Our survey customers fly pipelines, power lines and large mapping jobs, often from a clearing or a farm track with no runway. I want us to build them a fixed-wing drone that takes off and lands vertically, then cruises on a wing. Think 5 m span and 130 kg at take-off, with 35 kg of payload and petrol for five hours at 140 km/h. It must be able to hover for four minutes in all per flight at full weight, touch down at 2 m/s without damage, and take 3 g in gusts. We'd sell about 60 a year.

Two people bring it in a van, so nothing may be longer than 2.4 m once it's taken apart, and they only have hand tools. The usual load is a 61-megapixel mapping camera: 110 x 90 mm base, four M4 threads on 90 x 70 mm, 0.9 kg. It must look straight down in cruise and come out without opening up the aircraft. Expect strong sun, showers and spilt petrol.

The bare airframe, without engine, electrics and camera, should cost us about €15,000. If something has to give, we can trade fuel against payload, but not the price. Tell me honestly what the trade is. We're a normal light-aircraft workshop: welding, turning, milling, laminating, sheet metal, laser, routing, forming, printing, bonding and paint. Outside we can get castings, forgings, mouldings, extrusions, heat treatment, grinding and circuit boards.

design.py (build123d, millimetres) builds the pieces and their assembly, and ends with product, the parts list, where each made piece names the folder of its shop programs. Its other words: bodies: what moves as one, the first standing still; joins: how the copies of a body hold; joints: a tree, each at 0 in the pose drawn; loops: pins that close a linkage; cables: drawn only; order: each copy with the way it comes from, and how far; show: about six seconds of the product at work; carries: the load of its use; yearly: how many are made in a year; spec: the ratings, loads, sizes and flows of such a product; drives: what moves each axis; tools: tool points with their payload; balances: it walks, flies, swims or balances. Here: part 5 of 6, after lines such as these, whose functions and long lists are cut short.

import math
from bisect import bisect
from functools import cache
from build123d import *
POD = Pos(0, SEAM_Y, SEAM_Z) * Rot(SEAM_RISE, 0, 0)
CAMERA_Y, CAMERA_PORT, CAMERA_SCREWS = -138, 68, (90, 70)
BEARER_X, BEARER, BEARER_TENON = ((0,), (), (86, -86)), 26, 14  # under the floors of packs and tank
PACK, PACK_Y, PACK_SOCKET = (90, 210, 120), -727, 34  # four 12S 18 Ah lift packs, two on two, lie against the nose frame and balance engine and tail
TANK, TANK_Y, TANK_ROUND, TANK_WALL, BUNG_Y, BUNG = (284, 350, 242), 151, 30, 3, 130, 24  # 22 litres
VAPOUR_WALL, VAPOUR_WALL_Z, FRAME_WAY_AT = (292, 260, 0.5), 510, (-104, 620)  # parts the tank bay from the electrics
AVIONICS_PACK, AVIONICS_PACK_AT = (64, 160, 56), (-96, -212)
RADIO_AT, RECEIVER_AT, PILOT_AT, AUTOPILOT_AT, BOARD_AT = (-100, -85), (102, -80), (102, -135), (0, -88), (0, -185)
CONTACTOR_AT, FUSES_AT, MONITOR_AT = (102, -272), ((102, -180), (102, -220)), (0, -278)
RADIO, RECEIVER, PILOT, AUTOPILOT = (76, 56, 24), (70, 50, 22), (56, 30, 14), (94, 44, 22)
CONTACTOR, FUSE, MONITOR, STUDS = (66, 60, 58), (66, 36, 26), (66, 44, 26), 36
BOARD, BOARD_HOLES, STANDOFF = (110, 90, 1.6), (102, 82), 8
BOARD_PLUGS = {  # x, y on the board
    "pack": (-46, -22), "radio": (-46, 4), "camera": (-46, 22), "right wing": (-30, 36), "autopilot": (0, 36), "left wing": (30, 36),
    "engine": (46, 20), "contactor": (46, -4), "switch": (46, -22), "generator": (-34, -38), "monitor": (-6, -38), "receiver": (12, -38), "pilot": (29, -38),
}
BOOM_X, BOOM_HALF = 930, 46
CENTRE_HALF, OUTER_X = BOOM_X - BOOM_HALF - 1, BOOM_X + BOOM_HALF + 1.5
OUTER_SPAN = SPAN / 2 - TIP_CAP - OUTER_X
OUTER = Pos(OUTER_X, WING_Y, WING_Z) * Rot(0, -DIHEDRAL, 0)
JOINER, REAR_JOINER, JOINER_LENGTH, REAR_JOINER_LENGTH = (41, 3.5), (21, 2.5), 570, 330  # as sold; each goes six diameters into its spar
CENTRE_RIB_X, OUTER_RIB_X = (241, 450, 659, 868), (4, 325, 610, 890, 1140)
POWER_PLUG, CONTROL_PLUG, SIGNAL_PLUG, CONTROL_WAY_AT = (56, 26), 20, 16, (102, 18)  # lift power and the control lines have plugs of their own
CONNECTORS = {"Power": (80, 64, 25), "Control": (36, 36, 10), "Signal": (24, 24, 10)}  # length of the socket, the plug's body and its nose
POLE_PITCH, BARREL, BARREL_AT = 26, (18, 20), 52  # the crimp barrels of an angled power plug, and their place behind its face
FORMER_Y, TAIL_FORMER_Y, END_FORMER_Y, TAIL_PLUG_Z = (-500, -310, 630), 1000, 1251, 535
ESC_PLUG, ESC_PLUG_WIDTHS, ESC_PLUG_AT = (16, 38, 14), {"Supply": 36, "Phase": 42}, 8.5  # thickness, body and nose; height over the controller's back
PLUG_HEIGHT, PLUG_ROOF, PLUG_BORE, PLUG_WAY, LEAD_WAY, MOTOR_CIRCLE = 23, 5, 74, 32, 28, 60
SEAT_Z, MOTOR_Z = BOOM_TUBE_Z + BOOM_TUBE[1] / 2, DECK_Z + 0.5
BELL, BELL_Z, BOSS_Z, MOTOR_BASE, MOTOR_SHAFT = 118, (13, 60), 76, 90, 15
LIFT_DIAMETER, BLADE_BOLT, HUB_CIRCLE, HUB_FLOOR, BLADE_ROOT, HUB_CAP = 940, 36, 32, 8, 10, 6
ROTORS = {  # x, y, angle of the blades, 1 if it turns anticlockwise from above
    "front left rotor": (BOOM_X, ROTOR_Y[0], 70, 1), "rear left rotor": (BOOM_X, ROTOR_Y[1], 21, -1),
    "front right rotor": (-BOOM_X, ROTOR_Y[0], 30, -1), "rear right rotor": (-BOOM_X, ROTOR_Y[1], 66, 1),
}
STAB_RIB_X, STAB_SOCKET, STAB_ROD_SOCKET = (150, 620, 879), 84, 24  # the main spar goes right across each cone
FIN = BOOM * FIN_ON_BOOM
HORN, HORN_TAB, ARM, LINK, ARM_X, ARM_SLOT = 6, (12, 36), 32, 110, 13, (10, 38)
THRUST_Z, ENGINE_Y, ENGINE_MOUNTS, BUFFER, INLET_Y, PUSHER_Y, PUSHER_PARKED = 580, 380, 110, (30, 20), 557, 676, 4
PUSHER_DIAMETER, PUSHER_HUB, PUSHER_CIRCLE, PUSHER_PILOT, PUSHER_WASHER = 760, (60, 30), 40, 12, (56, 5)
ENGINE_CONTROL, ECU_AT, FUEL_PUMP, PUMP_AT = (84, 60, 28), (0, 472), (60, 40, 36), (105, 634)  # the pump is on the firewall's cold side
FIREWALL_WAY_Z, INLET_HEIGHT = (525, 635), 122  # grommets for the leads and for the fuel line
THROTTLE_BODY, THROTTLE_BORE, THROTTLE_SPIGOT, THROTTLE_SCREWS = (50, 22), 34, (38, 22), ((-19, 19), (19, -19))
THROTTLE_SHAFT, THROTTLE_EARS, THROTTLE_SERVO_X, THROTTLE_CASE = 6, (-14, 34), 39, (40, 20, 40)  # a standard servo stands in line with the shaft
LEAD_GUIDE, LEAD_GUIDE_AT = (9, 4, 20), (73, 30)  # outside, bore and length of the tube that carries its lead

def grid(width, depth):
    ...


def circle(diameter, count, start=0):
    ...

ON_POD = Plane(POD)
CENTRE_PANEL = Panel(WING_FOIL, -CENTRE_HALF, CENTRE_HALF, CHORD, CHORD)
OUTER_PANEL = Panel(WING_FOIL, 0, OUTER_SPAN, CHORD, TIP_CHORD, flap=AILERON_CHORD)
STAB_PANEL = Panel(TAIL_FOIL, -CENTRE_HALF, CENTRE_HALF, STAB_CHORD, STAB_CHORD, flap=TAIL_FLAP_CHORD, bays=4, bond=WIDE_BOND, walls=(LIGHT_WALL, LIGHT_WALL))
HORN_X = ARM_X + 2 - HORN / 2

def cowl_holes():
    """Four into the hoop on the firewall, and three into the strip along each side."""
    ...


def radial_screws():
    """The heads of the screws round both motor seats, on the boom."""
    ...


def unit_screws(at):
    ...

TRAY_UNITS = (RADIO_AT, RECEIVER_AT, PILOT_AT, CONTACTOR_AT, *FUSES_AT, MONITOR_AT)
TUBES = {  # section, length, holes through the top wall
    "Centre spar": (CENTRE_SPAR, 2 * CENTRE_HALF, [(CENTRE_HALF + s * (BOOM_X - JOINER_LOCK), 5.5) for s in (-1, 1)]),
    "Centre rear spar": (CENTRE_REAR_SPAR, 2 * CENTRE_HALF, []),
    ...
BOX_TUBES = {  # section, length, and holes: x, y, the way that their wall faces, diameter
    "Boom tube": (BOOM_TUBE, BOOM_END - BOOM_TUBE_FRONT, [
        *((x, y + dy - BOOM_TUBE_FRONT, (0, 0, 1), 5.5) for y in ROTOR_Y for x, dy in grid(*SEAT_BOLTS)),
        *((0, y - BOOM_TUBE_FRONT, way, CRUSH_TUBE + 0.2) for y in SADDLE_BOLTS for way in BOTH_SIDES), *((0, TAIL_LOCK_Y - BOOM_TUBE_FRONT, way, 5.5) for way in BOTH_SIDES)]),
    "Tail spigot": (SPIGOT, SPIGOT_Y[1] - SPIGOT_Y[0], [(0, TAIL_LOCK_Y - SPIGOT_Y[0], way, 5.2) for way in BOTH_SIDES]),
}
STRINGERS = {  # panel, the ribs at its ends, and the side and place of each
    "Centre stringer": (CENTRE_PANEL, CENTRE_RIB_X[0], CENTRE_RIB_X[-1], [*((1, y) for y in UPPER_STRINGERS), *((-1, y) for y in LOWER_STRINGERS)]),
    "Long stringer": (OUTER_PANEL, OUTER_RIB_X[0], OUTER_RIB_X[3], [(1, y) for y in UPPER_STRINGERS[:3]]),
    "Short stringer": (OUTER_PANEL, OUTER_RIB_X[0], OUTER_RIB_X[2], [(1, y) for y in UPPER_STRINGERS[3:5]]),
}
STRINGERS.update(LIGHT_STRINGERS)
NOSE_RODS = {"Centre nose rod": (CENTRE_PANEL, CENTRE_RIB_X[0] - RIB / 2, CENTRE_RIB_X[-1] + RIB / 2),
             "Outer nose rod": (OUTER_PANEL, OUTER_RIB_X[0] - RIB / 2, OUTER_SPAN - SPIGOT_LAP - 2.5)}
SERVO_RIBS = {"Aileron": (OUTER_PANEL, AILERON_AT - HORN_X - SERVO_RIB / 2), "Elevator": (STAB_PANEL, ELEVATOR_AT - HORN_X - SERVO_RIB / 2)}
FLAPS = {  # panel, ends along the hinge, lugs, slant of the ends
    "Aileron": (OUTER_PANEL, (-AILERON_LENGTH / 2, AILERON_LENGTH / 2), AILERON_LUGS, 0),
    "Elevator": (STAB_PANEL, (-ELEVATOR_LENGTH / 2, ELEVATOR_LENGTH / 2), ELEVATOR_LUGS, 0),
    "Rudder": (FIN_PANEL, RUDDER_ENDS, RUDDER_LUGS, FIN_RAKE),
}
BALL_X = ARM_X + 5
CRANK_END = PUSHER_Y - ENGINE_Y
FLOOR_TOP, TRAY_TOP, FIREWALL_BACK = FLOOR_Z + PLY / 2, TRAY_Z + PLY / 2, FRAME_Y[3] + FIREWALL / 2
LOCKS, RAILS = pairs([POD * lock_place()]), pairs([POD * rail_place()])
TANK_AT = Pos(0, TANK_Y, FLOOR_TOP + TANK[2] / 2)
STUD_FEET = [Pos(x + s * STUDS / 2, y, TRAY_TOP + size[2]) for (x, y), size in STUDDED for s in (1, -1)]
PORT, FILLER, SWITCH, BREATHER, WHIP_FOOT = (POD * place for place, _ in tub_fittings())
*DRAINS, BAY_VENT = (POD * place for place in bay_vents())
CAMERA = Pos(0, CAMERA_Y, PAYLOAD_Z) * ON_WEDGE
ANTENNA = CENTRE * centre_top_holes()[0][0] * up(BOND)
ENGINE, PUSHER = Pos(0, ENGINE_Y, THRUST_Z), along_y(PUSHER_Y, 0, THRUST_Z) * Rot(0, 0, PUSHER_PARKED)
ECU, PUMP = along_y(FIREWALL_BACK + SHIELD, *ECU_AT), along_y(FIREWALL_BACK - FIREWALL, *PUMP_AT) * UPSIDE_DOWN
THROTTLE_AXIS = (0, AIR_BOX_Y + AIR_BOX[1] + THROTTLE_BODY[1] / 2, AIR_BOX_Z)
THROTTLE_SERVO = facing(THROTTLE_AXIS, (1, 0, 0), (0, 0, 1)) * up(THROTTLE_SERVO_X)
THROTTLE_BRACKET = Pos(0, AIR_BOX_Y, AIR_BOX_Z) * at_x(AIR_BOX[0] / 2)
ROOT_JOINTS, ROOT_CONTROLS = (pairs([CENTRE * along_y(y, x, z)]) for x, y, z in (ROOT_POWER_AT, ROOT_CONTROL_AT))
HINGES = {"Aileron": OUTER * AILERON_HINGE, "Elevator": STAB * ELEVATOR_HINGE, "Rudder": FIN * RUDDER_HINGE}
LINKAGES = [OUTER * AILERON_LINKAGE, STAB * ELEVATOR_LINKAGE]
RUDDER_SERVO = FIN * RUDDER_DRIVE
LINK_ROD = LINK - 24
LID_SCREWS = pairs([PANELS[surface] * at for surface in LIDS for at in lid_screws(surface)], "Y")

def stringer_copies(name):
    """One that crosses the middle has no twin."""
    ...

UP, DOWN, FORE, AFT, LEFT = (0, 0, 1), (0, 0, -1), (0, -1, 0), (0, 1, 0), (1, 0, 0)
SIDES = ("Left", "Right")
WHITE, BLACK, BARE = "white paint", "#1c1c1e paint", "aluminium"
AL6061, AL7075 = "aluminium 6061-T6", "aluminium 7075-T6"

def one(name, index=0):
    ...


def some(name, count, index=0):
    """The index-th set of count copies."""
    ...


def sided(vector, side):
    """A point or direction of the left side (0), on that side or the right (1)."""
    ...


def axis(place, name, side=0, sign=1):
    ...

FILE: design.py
def made(material, finish, *names):
    return {name: {"folder": name.lower().replace(" ", "_"), "material": material, "finish": finish} for name in names}


def standard(size, *names, **more):
    return {name: {"bought": size, **more} for name in names}


def unit(title, finish, grams, material="aluminium", **more):
    return {"bought": title, "finish": finish, "material": material, "grams": grams, **more}


def tapped(d, points, start, end):
    """Threaded holes along z."""
    pitch = {2: 0.4, 2.5: 0.45, 3: 0.5, 4: 0.7, 5: 0.8, 6: 1, 8: 1.25, 12: 1.75}[d]
    return [{"male": False, "d": d, "pitch": pitch, "from": [x, y, start], "to": [x, y, end]} for x, y in points]


def stud(d, length):
    return [{**tapped(d, [(0, 0)], 0, -length)[0], "male": True}]


def handed(*names):
    return [f"{side} {name}" for name in names for side in SIDES]


ENGINE_NAME = "petrol motor, two-stroke flat twin engine 220 cc 15 kW with injection, starter-generator, cylinder shrouds and guarded silencers"
STATOR_NAME = "outrunner motor stator 105 x 35, wound, on its foot, 24S 75 rpm/V, 6.5 kW and 12.5 kW for 10 s"
SERVO_NAME = "digital servo 40 x 20, 24 V 2.5 A, 6 N m, steel gears, with arm"
RUDDER_SERVO_NAME = "digital servo 40 x 20, 24 V 2.5 A, 6 N m, steel gears, with slotted coupling hub"
THROTTLE_SERVO_NAME = "standard servo 40 x 20 in an aluminium case, 7.4 V, 1 N m"
MOUNT_NAME = "rubber buffer mount 30 x 20 M8, stud 20 mm and tapped hole"
FILTER_NAME = "panel air filter 116 x 62 x 18"
PANEL_THREAD = {"d": 16, "pitch": 1, "from": [0, 0, 0]}
POWER_POLES = "two poles 250 A (500 A for 10 s) with crimp barrels for 50 mm2"
FLOORS, BEARERS = ([f"{load} {piece}" for load in ("Battery", "Payload", "Tank")] for piece in ("floor", "bearer"))
UNDERSIDE = {"threads": tapped(4, unit_screws((0, 0)), 0, 9)}

PIECES = {
    **made("PC", WHITE, "Pod tub", "Nose hatch", "Engine cowl", "Centre upper skin", "Centre lower skin", "Stabiliser upper skin", "Stabiliser lower skin", *FLAPS,
           *handed("pod side", "wing upper skin", "wing lower skin", "boom outer half", "boom inner half", "fin inner skin", "fin outer skin")),
    **made("plywood", "birch", "Nose frame", "Bow frame", "Firewall", *FLOORS, *BEARERS[::2], "Avionics tray", "Hatch rim", "Hump wall", "Socket wall",
           "Hatch hook", "Pack stop", "Payload plate", *STRINGERS, "Centre rib", *(f"Wing rib {k}" for k in "ABCDE"), "Stabiliser rib", *(f"Fin rib {k}" for k in "ABC"), "Boom former", "Tail former", "End former",
           *(f"{surface} hinge spar" for surface in FLAPS)),
    **made("pine", "pine", *NOSE_RODS),
    **made("PET", "clear", "Bay liner"),
    **made("PET", "white plastic", "Gap seal"),
    **made("felt", "light grey felt", "Engine bay lining", "Cowl lining"),  # aluminised glass-fibre felt for 550 C
    **made("PA12", WHITE, *handed("wing tip", "tail cone", "aileron lid", "elevator lid", "rudder lid", "cooling scoop"), "Fin tip", "Belly cover", "Controller cover"),
    **made("PA12", "white plastic", "Hatch tab", "Cowl hoop", "Front bow block", "Rear bow block", "Aileron lug", "Tail lug", "Rudder lug", "Lid tab",
           "Hatch arch", "Camera wedge", "Fitting collar", "Drain collar", "Spigot nose", *handed("cowl strip")),
    **made("PA12", "dark grey paint", "Lock wing", "Intake base", "Throttle bracket", "Boom vent"),
    **made(AL7075, BARE, *TUBES, "Longeron", "Lug rib", "Torque arm", "Nut plate", "Bow clamp", "Rudder shaft"),
    **made(AL6061, BARE, *BOX_TUBES, "Wing frame", "Lock bar", "Joiner nut", "Payload rail", "Saddle plate", "Controller pad", "Front motor seat", "Rear motor seat", "Motor plug", "Pusher washer",
           "Inner saddle plate", "Tail bush", "Seat block", "Payload bar", "Vapour wall", "Air box", "Aileron horn", "Tail horn", *(f"{surface} servo rib" for surface in SERVO_RIBS)),
    **made(AL7075, BLACK, "Propeller yoke", "Propeller cap"),
    **made(AL6061, BLACK, "Throttle body"),
    **made("alloy steel 42CrMo4", WHITE, "Landing bow"),
    **made("stainless steel 304", "stainless steel", *(f"{surface} rod" for surface in FLAPS), "Butterfly", "Heat shield"),
    **made("brass C360", "brass", "Throttle shaft"),
    **made("rubber EPDM", "black rubber", "Foot pad", "Bow cushion"),
    **made("rubber NBR", "black rubber", "Lug seal"),
    **made("foam", "dark grey foam", "Autopilot damper", "Front tank pad", "Rear tank pad"),
    **made("HDPE", "white plastic", "Fuel tank"),
    **made("FR4", "green", "Signal board"),
    "Lift stator": unit(STATOR_NAME, BLACK, 820, threads=tapped(6, circle(MOTOR_CIRCLE, 4, 45), 0, 10)),
    "Lift winding": unit(STATOR_NAME, "copper", 380, "copper"),
    "Lift bell": unit("outrunner motor rotor 118 x 47, magnet bell with 15 mm shaft", BLACK, 540, threads=tapped(4, circle(HUB_CIRCLE, 4, 45), BOSS_Z, BOSS_Z - 11)),
    "Circlip": unit("external circlip DIN 471 15x1", "blackened steel", 0.7, "spring steel", flexible=True),
    "Clockwise blade": unit("carbon propeller blade 37 x 14 inch, clockwise", "#262628 plastic", 130, "carbon fibre"),
    "Anticlockwise blade": unit("carbon propeller blade 37 x 14 inch, anticlockwise", "#262628 plastic", 130, "carbon fibre"),
    "Motor controller": unit("brushless motor controller 24S 220 A with CAN telemetry, leads with bullet plugs", BLACK, 480),
    "Rear motor controller": unit("brushless motor controller 24S 220 A with CAN telemetry, sockets in its ends", BLACK, 480),
    "Supply plug": unit("keyed plug with two 8 mm bullet contacts 220 A and two signal pins", "black plastic", 30, "PA6"),
    "Phase plug": unit("keyed plug with three 8 mm bullet contacts 220 A", "black plastic", 38, "PA6"),
    "Duct sleeve": unit("silicone duct sleeve, bore 73, 21 long", "black rubber", 10, "silicone"),
    "Frame seal": unit("closed-cell NBR sponge strip 4 x 5", "dark grey foam", 1.5, "foam"),
    "Firewall seal": unit("fire-resistant closed-cell silicone sponge strip 9 x 5", "dark grey foam", 5, "foam"),
    "Hatch seal": unit("closed-cell EPDM sponge strip 28 x 4 with a middle groove", "dark grey foam", 9, "foam"),
    "Engine": unit(ENGINE_NAME, BARE, 2800),
    "Cylinder": unit(ENGINE_NAME, BARE, 1050),
    "Crankshaft": unit(ENGINE_NAME, "steel", 1200, "steel", threads=tapped(5, circle(PUSHER_CIRCLE, 6), CRANK_END, CRANK_END - 11)),
    "Silencer": unit(ENGINE_NAME, "stainless steel", 300, "stainless steel"),
    "Silencer guard": unit(ENGINE_NAME, BARE, 25),
    **dict.fromkeys(handed("shroud"), unit(ENGINE_NAME, BARE, 110)),

    "Pusher propeller": unit("carbon pusher propeller 30 x 16 inch", "#262628 plastic", 380, "carbon fibre"),
    "Mount stud": unit(MOUNT_NAME, "zinc steel", 18.4, "steel", threads=stud(8, 20)),
    "Mount rubber": unit(MOUNT_NAME, "black rubber", 12.7, "rubber CR", flexible=True),
    "Mount plate": unit(MOUNT_NAME, "zinc steel", 13.2, "steel", threads=tapped(8, [(0, 0)], BUFFER[1], BUFFER[1] - 7)),
    "Filter frame": unit(FILTER_NAME, "black rubber", 36, "rubber NBR"),
    "Filter mesh": unit(FILTER_NAME, "#9a9a9e plastic", 20, "felt"),
    "Intake elbow": unit("hose elbow 90 degrees, bore 38", "black rubber", 62, "rubber NBR"),
    "Hose clamp": unit("hose clamp 32-50, band 7", "stainless steel", 9, "stainless steel"),
    "Tank bung": unit("expanding tank bung 24 with barbed feed and filler nipples and a two-way vent that shuts only upside down", "black rubber", 14, "rubber NBR"),
    "Fuel filler": unit("bulkhead dry-break fuel filler valve M12", BLACK, 12, threads=stud(12, 14)),
    "Tank breather": unit("bulkhead tank breather M12, open both ways, bore 6, with flame gauze", BARE, 7, threads=stud(12, 14)),
    "Fuel pump": unit("fuel pump with filter and regulator, 24 V 15 W", BLACK, 170, **UNDERSIDE),
    "Engine control unit": unit("engine control and generator unit, 24 V 600 W", BLACK, 260, **UNDERSIDE),
    "Servo": unit(SERVO_NAME, BLACK, 74),
    "Servo arm": unit(SERVO_NAME, BARE, 7, threads=[{"male": False, "d": 3, "pitch": 0.5, "from": [ARM_X + 2, 0, -ARM], "to": [ARM_X - 2, 0, -ARM]}]),
    "Rudder servo": unit(RUDDER_SERVO_NAME, BLACK, 74),
    "Rudder hub": unit(RUDDER_SERVO_NAME, BARE, 6),
    "Throttle servo": unit(THROTTLE_SERVO_NAME, BARE, 60),
    "Throttle spline": unit(THROTTLE_SERVO_NAME, "steel", 2, "steel"),
    "Link ball": unit("ball link M3", "steel", 0.7, "steel"),
    "Link socket": unit("ball link M3", "white plastic", 0.8, "PA6", threads=[{"male": False, "d": 3, "pitch": 0.5, "from": [0, 20, 0], "to": [0, 10, 0]}]),
    "Lift pack": unit("lithium battery pack 12S 44.4 V 18 Ah 25 C with protection and thermistor", "dark blue plastic", 4200, "battery"),
    "Avionics pack": unit("lithium battery pack 6S 22.2 V 10 Ah with protection and thermistor", "dark blue plastic", 1100, "battery"),
    "Pack strap": unit("webbing cinch strap 25 x 1100 with steel ring, hook and loop", "black fabric", 34, "fabric"),
    "Avionics strap": unit("webbing cinch strap 25 x 350 with steel ring, hook and loop", "black fabric", 14, "fabric"),
    "Tank strap": unit("webbing cinch strap 25 x 1250 with steel ring, hook and loop", "black fabric", 38, "fabric"),
    "Contactor": unit("contactor 500 A, 1000 A for a minute, 120 V, with precharge, coil 24 V 4 W", "black plastic", 380, "PA6", **UNDERSIDE),
    "Main fuse": unit("fuse 250 A 125 V in holder", "black plastic", 80, "PA6", **UNDERSIDE),
    "Power monitor": unit("battery monitor 120 V with 1000 A shunt, four thermistor inputs and CAN, 5 V 0.5 W", "black plastic", 150, "PA6", **UNDERSIDE),
    "Pilot receiver": unit("radio control receiver with built-in antennas, 5 V 1 W", "black plastic", 22, "ABS", **UNDERSIDE),
    "Radio antenna": unit("whip antenna 160 with bulkhead foot M8", "#303032 plastic", 22, "ABS", threads=stud(8, 12)),
    "Compass": unit("magnetometer compass module with CAN, 5 V 0.2 W", "black plastic", 8, "ABS"),
    "Data radio": unit("data and video radio 24 V 8 W", BLACK, 130, **UNDERSIDE),
    "Satellite receiver": unit("RTK satellite receiver 5 V 1 W", BLACK, 90, **UNDERSIDE),
    "Satellite antenna": unit("RTK satellite antenna 44 x 44", "#303032 plastic", 40, "ABS"),
    "Autopilot": unit("autopilot with three inertial sensors, barometers and airspeed sensor, 5 V 3 W", BLACK, 110),
    "Mapping camera": unit("mapping camera 61 megapixels, 24 V 10 W", BLACK, 900, threads=tapped(4, grid(*CAMERA_SCREWS), 0, 9)),
    "Airspeed port": unit("bulkhead airspeed port M8", "dark grey paint", 4, threads=stud(8, 12)),
    "Arming switch": unit("latching arming switch 16, two poles, 24 V 3 A", "black plastic", 14, "PA6", threads=[{**PANEL_THREAD, "male": True, "to": [0, 0, -20]}]),
    "Switch nut": unit("panel nut M16 x 1", "brass", 3, "brass", threads=[{**PANEL_THREAD, "male": False, "to": [0, 0, 3]}]),
    "Beacon": unit("LED beacon 24 V 1 W", "#303032 plastic", 4, "PC"),
    "Power socket": unit(f"shrouded socket 80 x 56 x 26, {POWER_POLES}", "black plastic", 110, "PA6"),
    "Power plug": unit(f"angled blind-mate plug, floating contacts, {POWER_POLES}", "black plastic", 120, "PA6"),
    "Root plug": unit(f"angled latching plug, {POWER_POLES}", "black plastic", 120, "PA6"),
    "Control socket": unit("round socket 20, sixteen pins 5 A", "black plastic", 15, "PA6"),
    "Control plug": unit("round blind-mate plug 20, sixteen floating pins 5 A", "black plastic", 16, "PA6"),
    "Root control plug": unit("round latching plug 20, sixteen pins 5 A", "black plastic", 16, "PA6"),
    "Signal socket": unit("round blind-mate socket 16, eight pins 5 A", "black plastic", 9, "PA6"),
    "Signal plug": unit("round blind-mate plug 16, eight floating pins 5 A", "black plastic", 10, "PA6"),
    "Terminal boot": unit("insulating boot for an M8 terminal", "red rubber", 5, "silicone"),
    "Filter washer": unit("large or penny washer ISO7093 M4, 12 x 1, zinc steel", "zinc steel", 0.8, "steel"),
    "Firewall grommet": unit("fire-proof grommet for a 20 mm hole, bore 16, panel 9", "black rubber", 3, "silicone"),
    "Frame grommet": unit("rubber grommet for a 20 mm hole, bore 16, panel 4", "black rubber", 1.6, "rubber NBR"),
    "Board standoff": unit("hexagon standoff M3 x 8 female-female brass", "brass", 1.4, "brass", threads=tapped(3, [(0, 0)], 0, STANDOFF)),
    "Saddle spacer": unit("spacer sleeve 8 x 5.3 x 40", BARE, 3),
    "Bow sleeve": unit("spacer sleeve 10 x 6.4 x 32", BARE, 4),
    "Blade bolt": unit("shoulder screw ISO 7379 8 x 25, thread M6, 12.9", "blackened steel", 17, "steel", threads=[{**stud(6, 36)[0], "from": [0, 0, -25]}]),
    "Blade washer": unit("PTFE washer 22 x 8.2 x 0.5", "white plastic", 0.4, "PTFE"),
    "Seat grommet": unit("rubber grommet for a 20 mm hole, bore 16, panel 6", "black rubber", 1.6, "rubber EPDM"),
    **standard("BEARING 6002", "Bearing outer ring", "Bearing inner ring"),
    **standard("ISO4762 M2.5x4", "Butterfly screw"),
    **standard("ISO4762 M3x5", "Board screw"),
    **standard("ISO4762 M3x6", "Servo screw"),
    **standard("ISO4762 M3x10", "Standoff screw", "Link screw"),
    **standard("ISO4762 M4x8", "Filter screw", finish="blackened steel"),
    **standard("ISO4762 M4x10", "Rail screw", finish="blackened steel"),
    **standard("ISO4762 M4x12", "Tray screw", "Camera screw", "Air box screw", "Bracket screw", "Seat screw", finish="blackened steel"),
    **standard("ISO4762 M4x16", "Firewall screw"),
    **standard("ISO4762 M4x30", "Controller screw", "Throttle body screw", finish="blackened steel"),
    **standard("ISO4762 M4x35", "Hub screw", finish="blackened steel"),
    **standard("ISO4762 M5x16", "Joiner lock", "Tail lock", "Tray lock"),
    **standard("ISO4762 M5x20", "Seat bolt"),
    **standard("ISO4762 M5x25", "Payload screw"),
    **standard("ISO4017 M5x20", "Lock screw"),
    **standard("ISO4762 M5x45", "Pusher screw"),
    **standard("ISO4762 M5x55", "Saddle bolt"),
    **standard("ISO4762 M6x6", "Sensor port plug"),
    **standard("ISO4762 M6x14", "Motor screw"),
    **standard("ISO4762 M6x50", "Bow bolt"),
    **standard("ISO4762 M8x12", "Engine bolt"),  # takes 6 of the 7 that a mount's steel bush gives, and must not bottom
    **standard("ISO4762 M8x16", "Wing bolt", finish="blackened steel"),
    **standard("ISO4032 M3", "Link nut"),
    **standard("ISO7040 M5", "Lock nut", "Saddle nut"),
    **standard("ISO7040 M6", "Blade nut"),
    **standard("ISO4035 M8", "Fitting nut"),
    **standard("ISO4035 M12", "Filler nut"),
    **standard("ISO4026 M3x3", "Throttle set screw"),
    **standard("ISO7040 M8", "Mount nut"),
    **standard("ISO7089 M8", "Mount washer"),
    **standard("TAPPING 2.9x9.5", "Lid screw", "Rudder lid screw", "Rudder servo screw", "Throttle servo screw"),
    **standard("TAPPING 3.5x9.5", "Cowl screw"),
    **standard(f"ROD M3x{LINK_ROD}", "Link rod"),
}

# Skins and shells are bedded in elastic polyurethane, which takes up their greater expansion; the light skins are bonded at 45 C, so they stay taut in the sun.
# All other glue is toughened epoxy, and a jig holds spars, sleeves and joiners in line while it cures; heat shield and firewall seal take fire-stop silicone.
# Polysulphide tank sealant beds the liner and the vapour wall, fillets every joint and slot of the tank bay, and pots the leads in its grommets.
# A formed wall is thicker at its rim than in its corners: frames and formers are sanded to it, and bedded in filled epoxy.
# The seams of booms and tail are taped inside with glass. The paint is fuel-proof polyurethane.
# Screws in tapped metal and plain nuts take a plastic-safe thread-locker, as an anaerobic one crazes polycarbonate; nuts that carry load have nylon inserts.
# The trailing edges are drawn sharp, and are sanded to 0.5 once both skins are bonded
bodies, joins, joints, loops, drives = {"frame": []}, [], [], [], []


def join(how, first, *others):
    joins.extend([first, other, how] for other in others)


def put(copies, way=None, travel=None, **more):
    step = {"put": [copies] if isinstance(copies, str) else copies, **more}
    return {**step, "from": list(way), "travel": travel} if way else step


def group(name, *steps):
    return {"group": name, "steps": list(steps)}


def hinge(name, at, way, copies, on="frame", **more):
    bodies[name] = copies
    joints.append({"name": name, "type": "hinge", "on": on, "moves": name, "at": list(at), "axis": list(way), **more})


def blades_of(index):
    hands = [rotor[3] for rotor in ROTORS.values()]
    return some("Anticlockwise blade" if hands[index] > 0 else "Clockwise blade", 2, hands[:index].count(hands[index]))


# Lift drives are direct. By blade elements each gives 319 N in hover at 4160 rpm, 13.1 N m and 5.7 kW, and 514 N at 5150 rpm, 21.8 N m and 11.8 kW:
# 1.6 times the weight at 130 kg. Rated and peak torque ask 23 and 37 kPa of the air gap, and 115 and 190 A of the controller's 220.
def lift_drive(index):
    name = list(ROTORS)[index]
    x, y, _, hand = ROTORS[name]
    stator, bell, clip = (one(piece, index) for piece in ("Lift stator", "Lift bell", "Circlip"))
    outer, inner = some("Bearing outer ring", 2, index), some("Bearing inner ring", 2, index)
    hub = [one("Propeller yoke", index), one("Propeller cap", index), *some("Hub screw", 4, index), *some("Blade bolt", 2, index), *some("Blade nut", 2, index),
           *some("Blade washer", 4, index)]
    hinge(name, (x, y, MOTOR_Z), (0, 0, hand), [bell, clip, *inner, *hub, *blades_of(index)])
    drives.append({"joint": name, "by": [stator, bell], "rated": 14.5, "peak": 23, "speed": 31500})
    join("press", stator, *outer)  # the motor is bought whole, and only drawn in parts
    join("press", bell, *inner)
    join("snap", clip, bell)
    return group(f"motor {index + 1}", put([stator, one("Lift winding", index)]), put([outer[0], inner[0]], DOWN, 30), put([outer[1], inner[1]], UP, 20),
                 put(bell, UP, 70), put(clip, DOWN, 20), put(one("Motor plug", index), DOWN, 20), put(some("Motor screw", 4, index), DOWN, 40))


def propeller(index):
    washers = some("Blade washer", 4, index)
    return [group(f"propeller {index + 1}", put(one("Propeller yoke", index)), *(put(copies, UP, 30) for copies in (washers[::2], blades_of(index), washers[1::2])),
                  put(one("Propeller cap", index), UP, 30), put(some("Blade bolt", 2, index), UP, 45), put(some("Blade nut", 2, index), DOWN, 20)),
            put(f"@propeller {index + 1}", UP, 50), put(some("Hub screw", 4, index), UP, 45)]


THROW = {"Aileron": 20, "Elevator": 25, "Rudder": 25}


def surface_parts(surface, side):
    """Its number among the four linkages, its horn and its lugs."""
    k = list(FLAPS).index(surface)
    lugs = some(("Aileron lug", "Tail lug", "Rudder lug")[k], len(FLAPS[surface][2]), side)
    return len(LINKAGES) * side + k, one("Tail horn" if k else "Aileron horn", side), lugs


def first_skin(skin, surface, *sides):
    """The skin with the servo's window gets the lid's tabs, and goes onto the ribs."""
    linkage, name = LINKAGES[list(FLAPS).index(surface)], f"{surface.lower()} skin {sides[0] + 1}"
    tabs = [tab for side in sides for tab in some("Lid tab", 2, surface_parts(surface, side)[0])]
    join("glue", skin, *tabs)
    return [group(name, put(skin), put(tabs, axis(linkage, "z", sides[0]), 40)), put(f"@{name}", axis(linkage, "z", sides[0], -1), 60)]


def control_surface(surface, side, skins, spar):
    """The steps that lay its servo and the surface itself into the first skin."""
    n, horn, lugs = surface_parts(surface, side)
    name, linkage = f"{SIDES[side]} {surface}".lower(), LINKAGES[n % len(LINKAGES)]
    flap, rod, servo_rib = one(surface, side), one(f"{surface} rod", side), one(f"{surface} servo rib", side)
    balls, screws = some("Link ball", 2, n), some("Link screw", 2, n)
    out, top = axis(linkage, "x", side), axis(linkage, "z", side)

    def point(*at):
        return sided((linkage * Pos(*at)).position, side)

    hinge(name, point(HORN_X, 0, 0), out, [flap, rod, horn, balls[1], screws[1]], range=[-THROW[surface], THROW[surface]])
    hinge(f"{name} servo", point(ARM_X, -LINK, 0), out, [one("Servo arm", n), balls[0], screws[0]])
    hinge(f"{name} link", point(BALL_X, -LINK, -ARM), out, [*some("Link socket", 2, n), *some("Link nut", 2, n), one("Link rod", n)], on=f"{name} servo")
    loops.append({"between": [f"{name} link", name], "at": point(BALL_X, 0, -ARM), "axis": out})
    drives.append({"joint": name, "by": [one("Servo", n), one("Servo arm", n)], "rated": 4, "peak": 6, "speed": 350})
    join("glue", flap, rod, horn)  # the hinge is bonded in for the panel's life; servo and link can be changed
    for skin in skins:
        join("glue", skin, servo_rib, *lugs)
    join("glue", spar, *lugs)
    return [group(f"{name} drive", put(servo_rib), put([one("Servo", n), one("Servo arm", n)], out, 45), put(some("Servo screw", 4, n), out, 20)),
            put(f"@{name} drive", top, 110),
            group(name, put(flap), put(lugs, axis(linkage, "y", side, -1), 40), put(rod, out, 920), put(horn, axis(linkage, "z", side, -1), 40)),
            put(f"@{name}", top, 110)]


def link_up(surface, side):
    n, linkage = surface_parts(surface, side)[0], LINKAGES[list(FLAPS).index(surface)]
    ends = zip(some("Link nut", 2, n), some("Link socket", 2, n), some("Link ball", 2, n), (-1, 1))
    return [put(one(f"{SIDES[side]} {surface.lower()} lid"), axis(linkage, "z", side, -1), 40),
            *(put(one("Lid screw", k), axis(LID_SCREWS[k], "z"), 20) for k in (2 * n, 2 * n + 1)),
            group(f"link {n + 1}", put(one("Link rod", n)), *(put(end, axis(linkage, "y", side, s), 30) for nut, *eye, s in ends for end in (nut, eye))),
            put(f"@link {n + 1}", axis(linkage, "z", side, -1), 40), put(some("Link screw", 2, n), axis(linkage, "x", side), 20)]


def pod():
    frames = [one(name) for name in ("Nose frame", "Bow frame", "Wing frame", "Firewall")]
    floors, bearers = [one(name) for name in FLOORS], [some(name, len(xs)) for name, xs in zip(BEARERS, BEARER_X)]
    blocks, seals, tray_bars = ["Front bow block-1", "Rear bow block-1"], ["Frame seal-1", "Firewall seal-1"], some("Lock bar", 2, 1)
    fittings = [(["Airspeed port-1"], "Fitting nut-1", PORT), (["Radio antenna-1"], "Fitting nut-2", WHIP_FOOT), (["Arming switch-1"], "Switch nut-1", SWITCH),
                (["Fitting collar-1", "Fuel filler-1"], "Filler nut-1", FILLER), (["Fitting collar-2", "Tank breather-1"], "Filler nut-2", BREATHER)]
    collars, bars = some("Fitting collar", 3) + some("Drain collar", 2), some("Payload bar", 2)
    join("glue", "Pod tub-1", *frames, "Hatch rim-1", blocks[0], *collars)
    join("glue", "Bay liner-1", "Pod tub-1", *frames[2:], blocks[1], *collars)
    join("glue", "Hatch arch-1", "Hatch rim-1", "Hatch seal-1")
    for piece in (floors[1], *frames[1:3]):
        join("glue", piece, *bars)
    join("glue", "Vapour wall-1", frames[2], "Front tank pad-1")
    join("glue", "Heat shield-1", "Cowl hoop-1")
    join("press", frames[2], "Frame grommet-1")
    for k, floor in enumerate(floors):
        join("glue", floor, *bearers[k])
        for frame in frames[k:k + 2]:
            join("glue", frame, floor, *bearers[k])
    join("glue", frames[1], blocks[0], *tray_bars)
    for frame, seal in zip(frames[2:], seals):
        join("glue", frame, *some("Longeron", 2), "Left pod side-1", "Right pod side-1", seal)
    join("glue", frames[3], blocks[1], "Heat shield-1", "Rear tank pad-1")
    join("press", frames[3], *some("Firewall grommet", 2))
    join("press", "Tank bung-1", "Fuel tank-1")
    join("glue", floors[0], "Pack stop-1")
    for k in (0, 1):
        join("tie", one("Pack strap", k), *some("Lift pack", 2, 1), floors[0])
        join("tie", one("Tank strap", k), "Fuel tank-1")
        join("glue", one("Tank strap", k), floors[2])
        join("glue", blocks[k], floors[k + 1])
        join("glue", one("Landing bow", k), one("Bow cushion", k), *some("Foot pad", 2, k))
    return [
        put("Pod tub-1"), put("Bay liner-1", axis(POD, "z"), 320), put(blocks, UP, 400), put(some("Nut plate", 4), UP, 40),
        put(collars[2], axis(BAY_VENT, "z"), 20), put(collars[3:], DOWN, 20),
        *(step for k in (0, 1) for step in (put(one("Payload rail", k), UP, 300), put(some("Rail screw", 2, k), axis(RAILS[k], "z"), 25))),
        *(step for outside, nut, at in fittings for step in (*(put(copy, axis(at, "z"), 40) for copy in outside), put(nut, axis(at, "z", sign=-1), 25))),
        *(group(f"floor {k + 1}", put(floor), put(bearers[k], DOWN, 20) if bearers[k] else put(bars, UP, 20)) for k, floor in enumerate(floors)),
        group("wing frame", put(frames[2]), *(put(copy, AFT, 20) for copy in ("Vapour wall-1", "Frame grommet-1", "Front tank pad-1"))),
        group("firewall", put(frames[3]), *(put(copies, AFT, 20) for copies in ("Heat shield-1", some("Firewall grommet", 2), "Engine control unit-1")),
              put(["Rear tank pad-1", *some("Firewall screw", 2)], FORE, 30),
              *(put([one(name, k) for name in ("Mount stud", "Mount rubber", "Mount plate")], AFT, 50) for k in range(4)),
              put(some("Mount washer", 4), FORE, 25), put(some("Mount nut", 4), FORE, 25)),
        group("frames", put(frames[0]), *(put(copy, AFT, 40) for copy in ("@floor 1", frames[1], tray_bars, "@floor 2", "@wing frame", "@floor 3", "@firewall")),
              put(some("Longeron", 2), axis(POD, "y", sign=-1), 560), put("Hatch rim-1", axis(POD, "y", sign=-1), 1200)),
        put("@frames", UP, 420), put("Pack stop-1", UP, 220),
        put("Hatch arch-1", axis(POD, "z"), 20), put("Hatch seal-1", axis(POD, "z"), 170),
        put("Left pod side-1", LEFT, 40), put("Right pod side-1", sided(LEFT, 1), 40), put(seals, UP, 30),
        put(some("Bow sleeve", 8), DOWN, 60), put(some("Bow cushion", 2), DOWN, 20), put(some("Landing bow", 2), DOWN, 40), put(some("Bow clamp", 4), DOWN, 20), put(some("Bow bolt", 8), DOWN, 70),
        put(some("Foot pad", 4), DOWN, 20),
        put("Fuel tank-1", UP, 340), put("Tank bung-1", UP, 100), put(some("Tank strap", 2), in_place="tied"),
        put("Fuel pump-1", UP, 80), put(some("Firewall screw", 2, 1), AFT, 30),
    ]


def cooling(side):
    scoop = one(f"{SIDES[side]} cooling scoop")
    join("glue", scoop, "Pod tub-1")
    join("press", one("Duct sleeve", side), scoop, one(f"{SIDES[side]} shroud"))
    return put(scoop, sided(LEFT, side), 50)


def power_plant():
    turning = ["Crankshaft-1", "Pusher propeller-1", "Pusher washer-1", *some("Pusher screw", 6)]
    hinge("pusher", PUSHER.position, AFT, turning)
    hinge("throttle", THROTTLE_AXIS, LEFT, ["Throttle shaft-1", "Butterfly-1", "Butterfly screw-1", "Throttle set screw-1", "Throttle spline-1"], range=[0, 80])
    drives.append({"joint": "pusher", "by": ["Engine-1", "Crankshaft-1"], "rated": 20, "peak": 25, "speed": 42000})
    drives.append({"joint": "throttle", "by": ["Throttle servo-1", "Throttle spline-1"], "rated": 0.5, "peak": 1, "speed": 600})
    join("press", "Filter frame-1", "Air box-1")
    join("glue", "Filter frame-1", "Filter mesh-1")  # as bought
    join("glue", "Engine cowl-1", "Intake base-1", "Cowl lining-1")
    join("glue", "Pod tub-1", "Engine bay lining-1", *map(one, handed("cowl strip")))
    join("clamp", "Intake elbow-1", *some("Hose clamp", 2), "Throttle body-1", "Engine-1")
    engine = ["Engine-1", "Crankshaft-1", *some("Cylinder", 2), *some("Silencer", 2), *some("Silencer guard", 2), *map(one, handed("shroud"))]
    return [
        group("engine", put(engine), *(put(one("Duct sleeve", side), sided(LEFT, side), 20) for side in (0, 1))),
        put("Engine bay lining-1", UP, 400), put("@engine", path=[[0, 10, 0], [0, 0, 400]]), cooling(0), cooling(1),
        put(some("Engine bolt", 4), AFT, 25), put("Cowl hoop-1", path=[[0, 10, 0], [0, 0, 120]]), put([*map(one, handed("cowl strip"))], axis(POD, "z"), 40),
        group("cowl", put("Engine cowl-1"), put("Cowl lining-1", axis(POD, "z", sign=-1), 100)),
        put("@cowl", axis(POD, "z"), 140), *(put(one("Cowl screw", k), axis(POD * at, "z"), 20) for k, (at, _) in enumerate(cowl_holes())),
        group("elbow", put("Intake elbow-1"), put("Hose clamp-1", FORE, 20), put("Hose clamp-2", DOWN, 20)),
        group("throttle drive", put("Throttle bracket-1"), *(put(copies, sided(LEFT, 1), 50) for copies in (["Throttle servo-1", "Throttle spline-1"], some("Throttle servo screw", 2)))),
        group("intake", put("Air box-1"), put(["Filter frame-1", "Filter mesh-1"], FORE, 30), put("Filter washer-1", FORE, 20), put("Filter screw-1", FORE, 20), put(some("Sensor port plug", 2), UP, 20),
              put("Intake base-1", DOWN, 40), put(some("Air box screw", 2), DOWN, 50), put("Throttle body-1", AFT, 30), put(some("Throttle body screw", 2), AFT, 60),
              put("Throttle shaft-1", LEFT, 110), put("Butterfly-1", AFT, 40), put("Butterfly screw-1", AFT, 40),
              put("@throttle drive", LEFT, 90), put(some("Bracket screw", 2), LEFT, 40),
              put("Throttle set screw-1", AFT, 20), put("@elbow", AFT, 30)),
        put("@intake", UP, 100),
        put("Pusher propeller-1", AFT, 50), put("Pusher washer-1", AFT, 20), put(some("Pusher screw", 6), AFT, 60),
    ]


def stringers(panel, side, skins, ribs):
    """The steps that lay a panel's stringers into the notches of its ribs, which are listed by their stations."""
    steps = []
    for name, (owner, start, end, rows) in STRINGERS.items():
        if owner is panel and (start > 0 or not side):
            for k, (face, _) in enumerate(rows, side * len(rows)):
                join("glue", one(name, k), skins[face > 0], *(rib for x, rib in ribs.items() if start <= x <= end))
                steps.append(put(one(name, k), axis(stringer_copies(name)[k], "y"), 30))
    return steps


def centre_wing():
    skins, spars, walls = ["Centre lower skin-1", "Centre upper skin-1"], ["Centre spar-1", "Centre rear spar-1"], ["Hump wall-1", "Socket wall-1"]
    ribs, root_sockets = [some("Centre rib", len(CENTRE_RIB_X), side) for side in (0, 1)], some("Power socket", 2, 1) + some("Control socket", 2, 1)
    for piece in skins + spars:
        join("glue", piece, *ribs[0], *ribs[1])
    for piece in (skins[0], *spars):
        join("glue", piece, *some("Lug rib", 2))
    join("glue", skins[0], *walls, *some("Lug seal", 2))
    join("glue", skins[1], skins[0], *walls, "Satellite antenna-1")
    join("glue", walls[1], *root_sockets)
    for side in (0, 1):
        join("glue", one("Torque arm", side), *spars, ribs[side][-1])
        join("glue", one("Centre nose rod", side), *skins, *ribs[side])
        join("glue", one("Power socket", side), ribs[side][-1], one("Torque arm", side))
        join("glue", one("Control socket", side), ribs[side][-1])
        join("press", one("Lug seal", side), one("Lug rib", side))
    threaded = [[one("Lug rib", side), *ribs[side], one("Torque arm", side)] for side in (0, 1)]
    return [
        group("centre wing", put(spars[0]), *(put(rib, sided(LEFT, side), CENTRE_HALF) for side in (0, 1) for rib in threaded[side]), put(spars[1], LEFT, 2 * CENTRE_HALF + 20),
              *(step for side in (0, 1) for step in stringers(CENTRE_PANEL, side, skins, dict(zip(CENTRE_RIB_X, ribs[side])))), put(some("Centre nose rod", 2), FORE, 20),
              *(put([one("Power socket", side), one("Control socket", side)], sided(LEFT, side), 100) for side in (0, 1)), put(skins[0], DOWN, 100), put(some("Lug seal", 2), DOWN, 50),
              put(walls, UP, 80), put(root_sockets, FORE, 100), put(skins[1], UP, 100), put("Satellite antenna-1", UP, 30)),
        put("@centre wing", UP, 220), *(put(some("Wing bolt", 2, side), sided(LEFT, side), 40) for side in (0, 1)),
    ]


def boom(side):
    out, inward = sided(LEFT, side), sided(LEFT, 1 - side)
    halves, backbone = [one(f"{SIDES[side]} boom {half} half") for half in ("outer", "inner")], one("Boom tube", side)
    formers = [*some("Boom former", len(FORMER_Y), side), one("Tail former", side), one("End former", side)]
    plates, sleeves = [one("Saddle plate", side), one("Inner saddle plate", side)], [one("Boom sleeve", side), one("Boom rear sleeve", side)]
    plugs, signal, socket = [one("Power plug", side), one("Control plug", side)], one("Signal plug", 2 * side), one("Signal socket", 2 * side + 1)
    controllers, leads = [one("Motor controller", side), one("Rear motor controller", side)], [one(f"{kind} plug", side) for kind in ESC_PLUG_WIDTHS]
    tabs, cover_screws = (some(name, 4, len(LID_SCREWS) // 4 + side) for name in ("Lid tab", "Lid screw"))
    for piece in (backbone, *halves):
        join("glue", piece, *formers)
    for piece in plates + halves:
        join("glue", piece, *sleeves)
    join("glue", backbone, *some("Controller pad", 2, side), *some("Seat block", 4, side), *some("Tail bush", 3, side))
    join("glue", halves[1], halves[0], one("Boom vent", side), *tabs)
    join("glue", plates[0], signal)
    join("glue", plates[1], *plugs)
    join("press", controllers[1], *leads)
    join("glue", formers[-1], socket)
    join("press", one("Seat grommet", side), one("Rear motor seat", side))
    screws = zip(some("Seat screw", 8, side), radial_screws())
    return [
        lift_drive(2 * side), lift_drive(2 * side + 1),
        group(f"plug plate {side + 1}", put(plates[1]), put(plugs, out, 70)), group(f"inner half {side + 1}", put(halves[1]), put(tabs, out, 60)),
        group(f"boom {side + 1}", put(backbone), put(some("Seat block", 2, 2 * side), FORE, 70), put(some("Seat block", 2, 2 * side + 1), AFT, 520), put(some("Tail bush", 3, side), AFT, 140),
              *(put(former, FORE, 600) for former in formers[1::-1]), *(put(former, AFT, 700) for former in formers[2:]), put(socket, AFT, 40),
              put(some("Saddle spacer", 2, side), out, 60), put(plates[0], out, 40), put(f"@plug plate {side + 1}", inward, 60),
              put(some("Saddle bolt", 2, side), LEFT, 80), put(some("Saddle nut", 2, side), sided(LEFT, 1), 30),
              put(sleeves, out, 110), put(signal, out, 30), put(some("Controller pad", 2, side), inward, 40),
              put([one("Front motor seat", side), one("Rear motor seat", side)], UP, 30), put(one("Seat grommet", side), UP, 40), put(some("Seat bolt", 8, side), UP, 60),
              put(halves[0], out, 80), put(f"@inner half {side + 1}", inward, 80), put([one("Boom vent", side), *controllers], inward, 50),
              put(some("Controller screw", 8, side), inward, 50), *(put(lead, path=[[0, s * (ESC_PLUG[2] + 2), 0], sided((-50, 0, 0), side)]) for lead, s in zip(leads, (-1, 1))),
              put(one("Controller cover", side), inward, 30), put(cover_screws, inward, 20), *(put(f"@motor {2 * side + k}", UP, 50) for k in (1, 2)),
              *(put(screw, axis(at, "z"), 30) for screw, at in screws)),
    ]


def outer_wing(side):
    out, top = axis(OUTER, "x", side), axis(OUTER, "z", side)
    skins, tip = [one(f"{SIDES[side]} wing {half} skin") for half in ("lower", "upper")], one(f"{SIDES[side]} wing tip")
    ribs, spar, rear_spar, hinge_spar = [one(f"Wing rib {k}", side) for k in "ABCDE"], *(one(name, side) for name in ("Outer spar", "Outer rear spar", "Aileron hinge spar"))
    for skin in skins:
        join("glue", skin, *ribs, hinge_spar, tip)
    join("glue", *skins)
    joiner, nuts, rod = one("Joiner", side), some("Joiner nut", 2, side), one("Outer nose rod", side)
    join("glue", spar, *ribs)
    join("glue", joiner, spar, *nuts)  # each nut is pushed in on a rod, and its screw sets it while the glue cures
    join("glue", rear_spar, *ribs[:2], one("Rear joiner", side))
    join("glue", rod, *skins, *ribs)
    join("glue", ribs[0], one("Signal socket", 2 * side))
    join("glue", ribs[-1], one("Compass", side))
    outward, inward = sided(LEFT, side), sided(LEFT, 1 - side)
    return [
        group(f"joiner {side + 1}", put(joiner), *(put(nut, way, JOINER_LENGTH / 2) for nut, way in zip(nuts, (inward, outward)))),
        group(f"wing {side + 1}", put(spar), *(put(rib, outward, OUTER_SPAN) for rib in ribs), put([rear_spar, one("Signal socket", 2 * side)], inward, 360),
              put([f"@joiner {side + 1}"], inward, JOINER_LENGTH / 2), put(one("Rear joiner", side), inward, 160), put(one("Compass", side), out, 30),
              *stringers(OUTER_PANEL, side, skins, dict(zip(OUTER_RIB_X, ribs))), put(rod, FORE, 20),
              *first_skin(skins[0], "Aileron", side), put(hinge_spar, top, 80),
              *control_surface("Aileron", side, skins, hinge_spar), put(skins[1], top, 90), put(tip, out, 40), *link_up("Aileron", side),
              put(f"@boom {side + 1}", inward, JOINER_LENGTH / 2 + 80), put(one("Joiner lock", 2 * side + 1), UP, 40)),
        put(f"@wing {side + 1}", outward, JOINER_LENGTH / 2), put(one("Joiner lock", 2 * side), UP, 30),
    ]


def rudder(side, skins, spar):
    """The steps that lay it into the first skin, and those that put its servo in."""
    name, lid, lugs = f"{SIDES[side].lower()} rudder", one(f"{SIDES[side]} rudder lid"), surface_parts("Rudder", side)[2]
    flap, rod, shaft, servo, hub = (one(f"Rudder{piece}", side) for piece in ("", " rod", " shaft", " servo", " hub"))
    along, out = axis(RUDDER_SERVO, "x", side), axis(RUDDER_SERVO, "z", side)
    hinge(name, sided(HINGES["Rudder"].position, side), axis(RUDDER_SERVO, "x", side, -1), [flap, rod, shaft, hub], range=[-THROW["Rudder"], THROW["Rudder"]])
    drives.append({"joint": name, "by": [servo, hub], "rated": 4, "peak": 6, "speed": 350})
    join("glue", flap, rod, shaft)
    for piece in (*skins, spar):
        join("glue", piece, *lugs)
    return ([group(name, put(flap), put(lugs, axis(HINGES["Rudder"], "y", side, -1), 40), put(rod, along, 400), put(shaft, out, 30)),
             put(f"@{name}", path=[axis(RUDDER_SERVO, "x", side, 45), axis(FIN, "z", side, -80)])],
            [group(f"{name} drive", put(lid), put([servo, hub], along, 60), put(some("Rudder servo screw", 4, side), along, 30)),
             put(f"@{name} drive", out, 90), put(some("Rudder lid screw", 2, side), out, 20)])


def fin(side):
    cone, post, tip, hinge_spar = one(f"{SIDES[side]} tail cone"), *(one(name, side) for name in ("Fin post", "Fin tip", "Rudder hinge spar"))
    skins, ribs = [one(f"{SIDES[side]} fin {half} skin") for half in ("inner", "outer")], [one(f"Fin rib {k}", side) for k in "ABC"]
    along, out = axis(HINGES["Rudder"], "x", side), axis(FIN, "z", side, -1)
    inward, seals = axis(FIN, "z", side), some("Gap seal", 2, side)
    hang, drive = rudder(side, skins, hinge_spar)
    for skin, seal in zip(skins, seals):
        join("glue", skin, *ribs, hinge_spar, tip, cone, seal)
    join("glue", *skins)
    join("glue", post, *ribs)
    join("glue", cone, post, one("Tail spigot", side), one("Signal plug", 2 * side + 1), "Stabiliser spar-1", "Stabiliser front spar-1")
    join("glue", tip, one("Beacon", side))
    join("glue", one("Tail spigot", side), one("Lock bar", side), one("Spigot nose", side))
    return group(f"fin {side + 1}", put(cone), put([one("Tail spigot", side), one("Signal plug", 2 * side + 1)], FORE, 110), put(one("Lock bar", side), FORE, 110),
                 put(one("Spigot nose", side), FORE, 20), put(post, along, 130), *(put(rib, along, 340) for rib in ribs), put(skins[0], inward, 60),
                 put(hinge_spar, out, 80), *hang, put(skins[1], out, 60), put(seals[0], inward, 20), put(seals[1], out, 20),
                 put(tip, axis(FIN, "x", side), 40), put(one("Beacon", side), axis(FIN, "x", side), 20), *drive)


def tail():
    skins, spars = ["Stabiliser lower skin-1", "Stabiliser upper skin-1"], ["Stabiliser spar-1", "Stabiliser front spar-1"]
    ribs, hinge_spar = [some("Stabiliser rib", len(STAB_RIB_X), side) for side in (0, 1)], "Elevator hinge spar-1"
    for piece in skins + spars:
        join("glue", piece, *ribs[0], *ribs[1])
    join("glue", hinge_spar, *skins)
    join("glue", *skins)
    rib_x = [s * x for s in (1, -1) for x in STAB_RIB_X]
    return [
        fin(0), fin(1),
        group("tail", put(spars[0]), *(put(rib, sided(LEFT, side), CENTRE_HALF) for side in (0, 1) for rib in ribs[side]), put(spars[1], LEFT, 2 * BOOM_X),
              *(step for side in (0, 1) for step in stringers(STAB_PANEL, side, skins, dict(zip(rib_x, ribs[side] + ribs[1 - side])))),
              *first_skin(skins[0], "Elevator", 0, 1), put(hinge_spar, UP, 50), *(step for side in (0, 1) for step in control_surface("Elevator", side, skins, hinge_spar)),
              put(skins[1], UP, 50), *link_up("Elevator", 0), *link_up("Elevator", 1), *(put(f"@fin {side + 1}", sided(LEFT, side), STAB_SOCKET + 30) for side in (0, 1))),
        put("@tail", AFT, 200), *(put(some("Tail lock", 4)[side::2], sided(LEFT, side), 80) for side in (0, 1)),
    ]


def equipment():
    """The payload goes in from below. The tray is wired on the bench, slides in through the nose hatch, and is plugged to the wing."""
    studded = ["Contactor-1", *some("Main fuse", 2), "Power monitor-1"]
    join("glue", "Payload plate-1", "Camera wedge-1")
    join("glue", "Autopilot damper-1", "Avionics tray-1", "Autopilot-1")
    join("tie", "Avionics strap-1", "Avionics pack-1", "Avionics tray-1")
    for k, copy in enumerate(studded):
        join("press", copy, *some("Terminal boot", 2, k))
    for side in (0, 1):
        join("press", one("Root plug", side), one("Power socket", side + 2))  # mated and latched
        join("press", one("Root control plug", side), one("Control socket", side + 2))
    return [
        group("payload", put("Payload plate-1"), put("Camera wedge-1", UP, 20), put("Mapping camera-1", axis(CAMERA, "z"), 60), put(some("Camera screw", 4), axis(CAMERA, "z", sign=-1), 60)),
        put("@payload", DOWN, 130), put("Belly cover-1", DOWN, 60), put(some("Payload screw", 4), DOWN, 70),
        group("tray", put("Avionics tray-1"), put(["Data radio-1", "Satellite receiver-1", "Pilot receiver-1", *studded], UP, 20), put(some("Tray screw", 2 * len(TRAY_UNITS)), DOWN, 25),
              put(["Autopilot damper-1", *some("Board standoff", 4)], UP, 80), put(some("Standoff screw", 4), DOWN, 20), put(["Signal board-1", "Autopilot-1"], UP, 80),
              put([*some("Board screw", 4), *some("Terminal boot", len(STUD_FEET))], UP, 80), put("Avionics pack-1", UP, 80), put("Avionics strap-1", in_place="tied")),
        put("@tray", path=[[0, -6, 0], [0, 0, 8], [0, -235, 0], [0, 0, 250]]), put(some("Tray lock", 2), UP, 30),
        put(some("Root plug", 2) + some("Root control plug", 2), path=[[0, -CONNECTORS["Power"][2] - 2, 0], [0, 0, -20], [0, -200, 0], [0, 0, 200]]),
    ]


def closing():
    join("glue", "Nose hatch-1", "Hatch hook-1", *some("Hatch tab", 2))  # with the hatch shut, which sets the hook's play
    for k in (0, 1):
        join("glue", one("Lock wing", k), one("Lock screw", k))
        join("glue", one("Hatch tab", k), one("Lock nut", k))
    return [
        *(put(pack, UP, 330) for pack in some("Lift pack", 4)), put(some("Pack strap", 2), in_place="tied"),
        group("hatch", put("Nose hatch-1"), put(["Hatch hook-1", *some("Hatch tab", 2)], axis(POD, "z", sign=-1), 180),
              *(put(one("Lock nut", k), axis(LOCKS[k], "z", sign=-1), 20) for k in (0, 1))),
        put("@hatch", path=[list(ON_POD.y_dir * -15), list(ON_POD.z_dir * 200)]),
        *(put(copy, axis(LOCKS[k], "z"), 30) for k in (0, 1) for copy in (one("Lock wing", k), one("Lock screw", k))),
        *(step for index in range(len(ROTORS)) for step in propeller(index)),
    ]


order = [*pod(), *power_plant(), *centre_wing(), *boom(0), *boom(1), *outer_wing(0), *outer_wing(1), *tail(), *equipment(), *closing()]

def cable(d, finish, *points, side=0):
    """Straight runs between the points, with rounded corners."""
    points = [Vector(*sided(p, side)) for p in points]
    ways = [(b - a).normalized() for a, b in zip(points, points[1:])]
    room = [(b - a).length * 0.48 for a, b in zip(points, points[1:])]
    room[0], room[-1] = 1.9 * room[0], 1.9 * room[-1]
    through = [(points[0], ways[0])]
    for k, corner in enumerate(points[1:-1]):
        cut = min(3.5 * d, room[k], room[k + 1])
        through += [(corner - ways[k] * cut, ways[k]), (corner + ways[k + 1] * cut, ways[k + 1])]
    return {"d": d, "finish": finish, "through": [["frame", sided(at, 0), sided(way, 0)] for at, way in (*through, (points[-1], ways[-1]))]}


def spot(place, *at):
    return tuple((place * Pos(*at)).position)


def hop(d, finish, start, end, height):
    """Up from one terminal, across at height, and down onto another."""
    return cable(d, finish, start, (*start[:2], height), (*end[:2], height), end)


RED, BLUE, LEAD, HOSE = "red rubber", "blue rubber", "black rubber", "yellow rubber"


def board_lead(plug, d, height, *points):
    x, y, z = spot(Pos(*BOARD_AT, TRAY_TOP + STANDOFF), *BOARD_PLUGS[plug], BOARD[2])
    return cable(d, LEAD, (x, y, z), (x, y, height), *points)


FEEDER, PHASE = 9.5, 7  # over the silicone of a 35 and a 16 mm2 core


def socket(at, size, dx=0, dy=0, high=6):
    return at[0] + dx, at[1] + dy, TRAY_TOP + size[2] + high


def over(point, height):
    return (*point[:2], height), point


def barrel_end(joint, s):
    """Where a lead enters one of a power plug's two barrels."""
    return spot(joint, s * POLE_PITCH / 2, POWER_PLUG[1] / 2 + BARREL[1], -BARREL_AT)


def riser(finish, start, end, straight):
    """From a stud up into a barrel."""
    return cable(FEEDER, finish, *over(start, start[2] + straight)[::-1], *over(end, end[2] - straight))


def lift_cables():
    def pack(s, row, end, dx=0, aft=0):
        return s * (PACK[0] / 2 + dx), PACK_Y + PACK[1] / 2 + 8 + aft, FLOOR_TOP + (row + 0.5) * PACK[2] + end * (PACK[2] / 2 - PACK_SOCKET)

    relay, left_fuse, right_fuse, shunt = ([spot(foot, 0, 0, 12) for foot in STUD_FEET[k:k + 2]] for k in range(0, len(STUD_FEET), 2))
    plus, minus = ([sided(barrel_end(ROOT_JOINTS[0], s), side) for side in (0, 1)] for s in (1, -1))
    sense_y = MONITOR_AT[1] - MONITOR[1] / 2
    return [
        *(cable(FEEDER, BLUE, pack(s, 0, 1), pack(s, 0, 1, aft=40), pack(s, 1, -1, aft=40), pack(s, 1, -1)) for s in (1, -1)),
        *(cable(FEEDER, RED, pack(s, 1, 1), pack(s, 1, 1, aft=60), (s * PACK[0] / 2, -400, high), *over(relay[0], high)) for s, high in ((1, 652), (-1, 672))),
        hop(FEEDER, RED, relay[1], left_fuse[0], 668), hop(FEEDER, RED, relay[1], right_fuse[0], 645),
        riser(RED, left_fuse[1], plus[0], 24), riser(RED, right_fuse[1], plus[1], 36),
        *(cable(FEEDER, LEAD, pack(s, 0, -1), pack(s, 0, -1, aft=60), (s * 100, -520, 530), (s * 20, -390, 618 - 6 * s), *over(shunt[0], 618 - 6 * s)) for s in (1, -1)),
        *(riser(LEAD, shunt[1], end, 30) for end in minus),
        *(cable(2.5, BLUE, pack(s, row, 1, -9), pack(s, row, 1, -9, 12), (s * (8 + 8 * row), PACK_Y + 180, 546), (s * (8 + 8 * row), sense_y, 546))
          for s in (1, -1) for row in (0, 1)),
        cable(2.5, RED, *over(spot(STUD_FEET[1], -5, 0, 20), 625)[::-1], (55, MONITOR_AT[1], 625), (55, MONITOR_AT[1], 546), (MONITOR[0] / 2, MONITOR_AT[1], 546)),
    ]


def avionics_cables():
    def slack(x, z, end):
        """Down through the tray, and once round the bay, so that the payload can be lowered and unplugged."""
        return (x, -122, z), (95, -122 + (z - 480), z), (95, -230, z), (end, -230, z), *over(spot(CAMERA, end, 0, 72), z)

    return [
        *(board_lead(plug, 6, 620, *(spot(joint, 0, down, -CONNECTORS["Control"][1] - ahead) for down, ahead in ((45, 24), (0, 24), (0, 0))))
          for joint, plug in zip(ROOT_CONTROLS, ("left wing", "right wing"))),
        board_lead("pack", 5, 620, *over(socket(AVIONICS_PACK_AT, AVIONICS_PACK, 0, PACK_SOCKET - AVIONICS_PACK[1] / 2, 8), 620)),
        board_lead("radio", 4, 604, *over(socket(RADIO_AT, RADIO), 604)),
        board_lead("receiver", 4, 590, *over(socket(RECEIVER_AT, RECEIVER, -5), 590)),
        board_lead("pilot", 3, 568, (60, -150, 568), *over(socket(PILOT_AT, PILOT), 568)),
        board_lead("monitor", 3, 575, *over(socket(MONITOR_AT, MONITOR, 0, 14, 0), 575)),
        board_lead("autopilot", 6, 598, *over(socket(AUTOPILOT_AT, AUTOPILOT, 0, 0, 22), 598)),
        board_lead("contactor", 3, 558, (58, -255, 558), (CONTACTOR_AT[0] - CONTACTOR[0] / 2, -255, 558)),
        board_lead("camera", 5, 594, (-56, -122, 594), (-97, -122, 594), *slack(-97, 480, -30)),
        cable(4, BLUE, *over(socket(RADIO_AT, RADIO, 7), 580)[::-1], (-86, -122, 580), *slack(-86, 492, -42)),
        board_lead("switch", 3, 612, (-107, -122, 612), (-107, -122, 514), spot(SWITCH, 0, 0, -40), spot(SWITCH, 0, 0, -20)),
        cable(3, LEAD, *over(socket(RADIO_AT, RADIO, -7), 584)[::-1], (-115, -122, 584), (-115, -122, 440), (-132, -118, 365), spot(WHIP_FOOT, -36, 0, -9), spot(WHIP_FOOT, -4, 0, -9)),
        cable(3, LEAD, *over(socket(RECEIVER_AT, RECEIVER, 5), 600)[::-1], (20, -120, 630), spot(ANTENNA, 0, 0, -80), spot(ANTENNA, 0, 0, 0)),
        cable(4, "clear", spot(PORT, 0, 0, -12), spot(PORT, 0, 0, -40), (-50, -900, 490), (-80, -862, 538), (-97, -836, 552), (-97, -600, 552), (-60, -400, 552), (-60, -135, 552), (-35, -128, 552), (-35, AUTOPILOT_AT[1] - AUTOPILOT[1] / 2, 552)),
    ]


def engine_cables():
    def loom(d, dx, dz, down, end):
        """Through the wing frame, over the tank and through the firewall, down onto the engine's control unit."""
        (x, z), low = FRAME_WAY_AT, FIREWALL_WAY_Z[0] + dz
        return [(x + dx, -75, z + dz), (x + dx, down, z + dz), (dx, down, low), (dx, end, low), (dx, end, ECU_AT[1] + ENGINE_CONTROL[1] / 2)]

    feed, vent, fill = (spot(TANK_AT, dx, BUNG_Y + dy, TANK[2] / 2 + 17) for dx, dy in circle(14, 3, 90))
    ecu, pump = spot(ECU, 0, 0, ENGINE_CONTROL[2] + 6), spot(PUMP, 0, 0, FUEL_PUMP[2])
    fuel_z, pump_side = FIREWALL_WAY_Z[1], PUMP_AT[0] - FUEL_PUMP[0] / 2
    return [
        board_lead("engine", 6, 570, (40, -122, 575), (-80, -115, 616), *loom(6, -1, -3.5, 331, 375)),
        board_lead("generator", 5, 592, (-112, -195, 618), *loom(5, -4.3, 1.8, 336, 380)),
        cable(7, RED, *over(socket(AVIONICS_PACK_AT, AVIONICS_PACK, 0, AVIONICS_PACK[1] / 2 - PACK_SOCKET, 8), 624)[::-1], *loom(7, 1.4, 3.3, 331, 384)),
        cable(3, LEAD, (PUMP_AT[0], 343, PUMP_AT[1] - FUEL_PUMP[1] / 2), (PUMP_AT[0], 343, 590), (14, 343, 560), *loom(3, 5, -2.6, 343, 370)[2:]),
        cable(6, "black silicone", ecu, (0, 430, ecu[2]), (0, 445, 500), (0, 445, THRUST_Z - 47)),
        cable(3, "white silicone", (7, *ecu[1:]), (7, 412, ecu[2]), (56, 412, 500), (56, 412, 648), (74, 519, 648), (74, 516, 690), (100, 508, 735),
              *(spot(THROTTLE_BRACKET, *LEAD_GUIDE_AT, z) for z in (LEAD_GUIDE[2] + 12, -14)), spot(THROTTLE_SERVO, 5, -24, 10), spot(THROTTLE_SERVO, 5, -THROTTLE_CASE[1] / 2, 10)),
        cable(6, HOSE, *((feed[0], feed[1] - ahead, z) for ahead, z in ((0, feed[2] - 29), (0, FLOOR_TOP + 8), (60, FLOOR_TOP + 8)))),
        cable(6, HOSE, *over(feed, 648)[::-1], (pump[0] - 20, feed[1], 648), (pump[0] - 20, pump[1], 648)),
        cable(9, "orange silicone", (pump_side, 324, fuel_z), (0, 324, fuel_z), (0, INLET_Y - THROTTLE_SPIGOT[0] / 2, fuel_z)),
        cable(6, HOSE, spot(FILLER, 0, 0, -12), spot(FILLER, 0, 0, -36), (142, 328, 635), (138, 270, 648), *over(fill, 648)),
        cable(6, HOSE, *over(vent, 648)[::-1], (-143, -12, 640), spot(BREATHER, 0, 0, -31), spot(BREATHER, 0, 0, -12)),
    ]
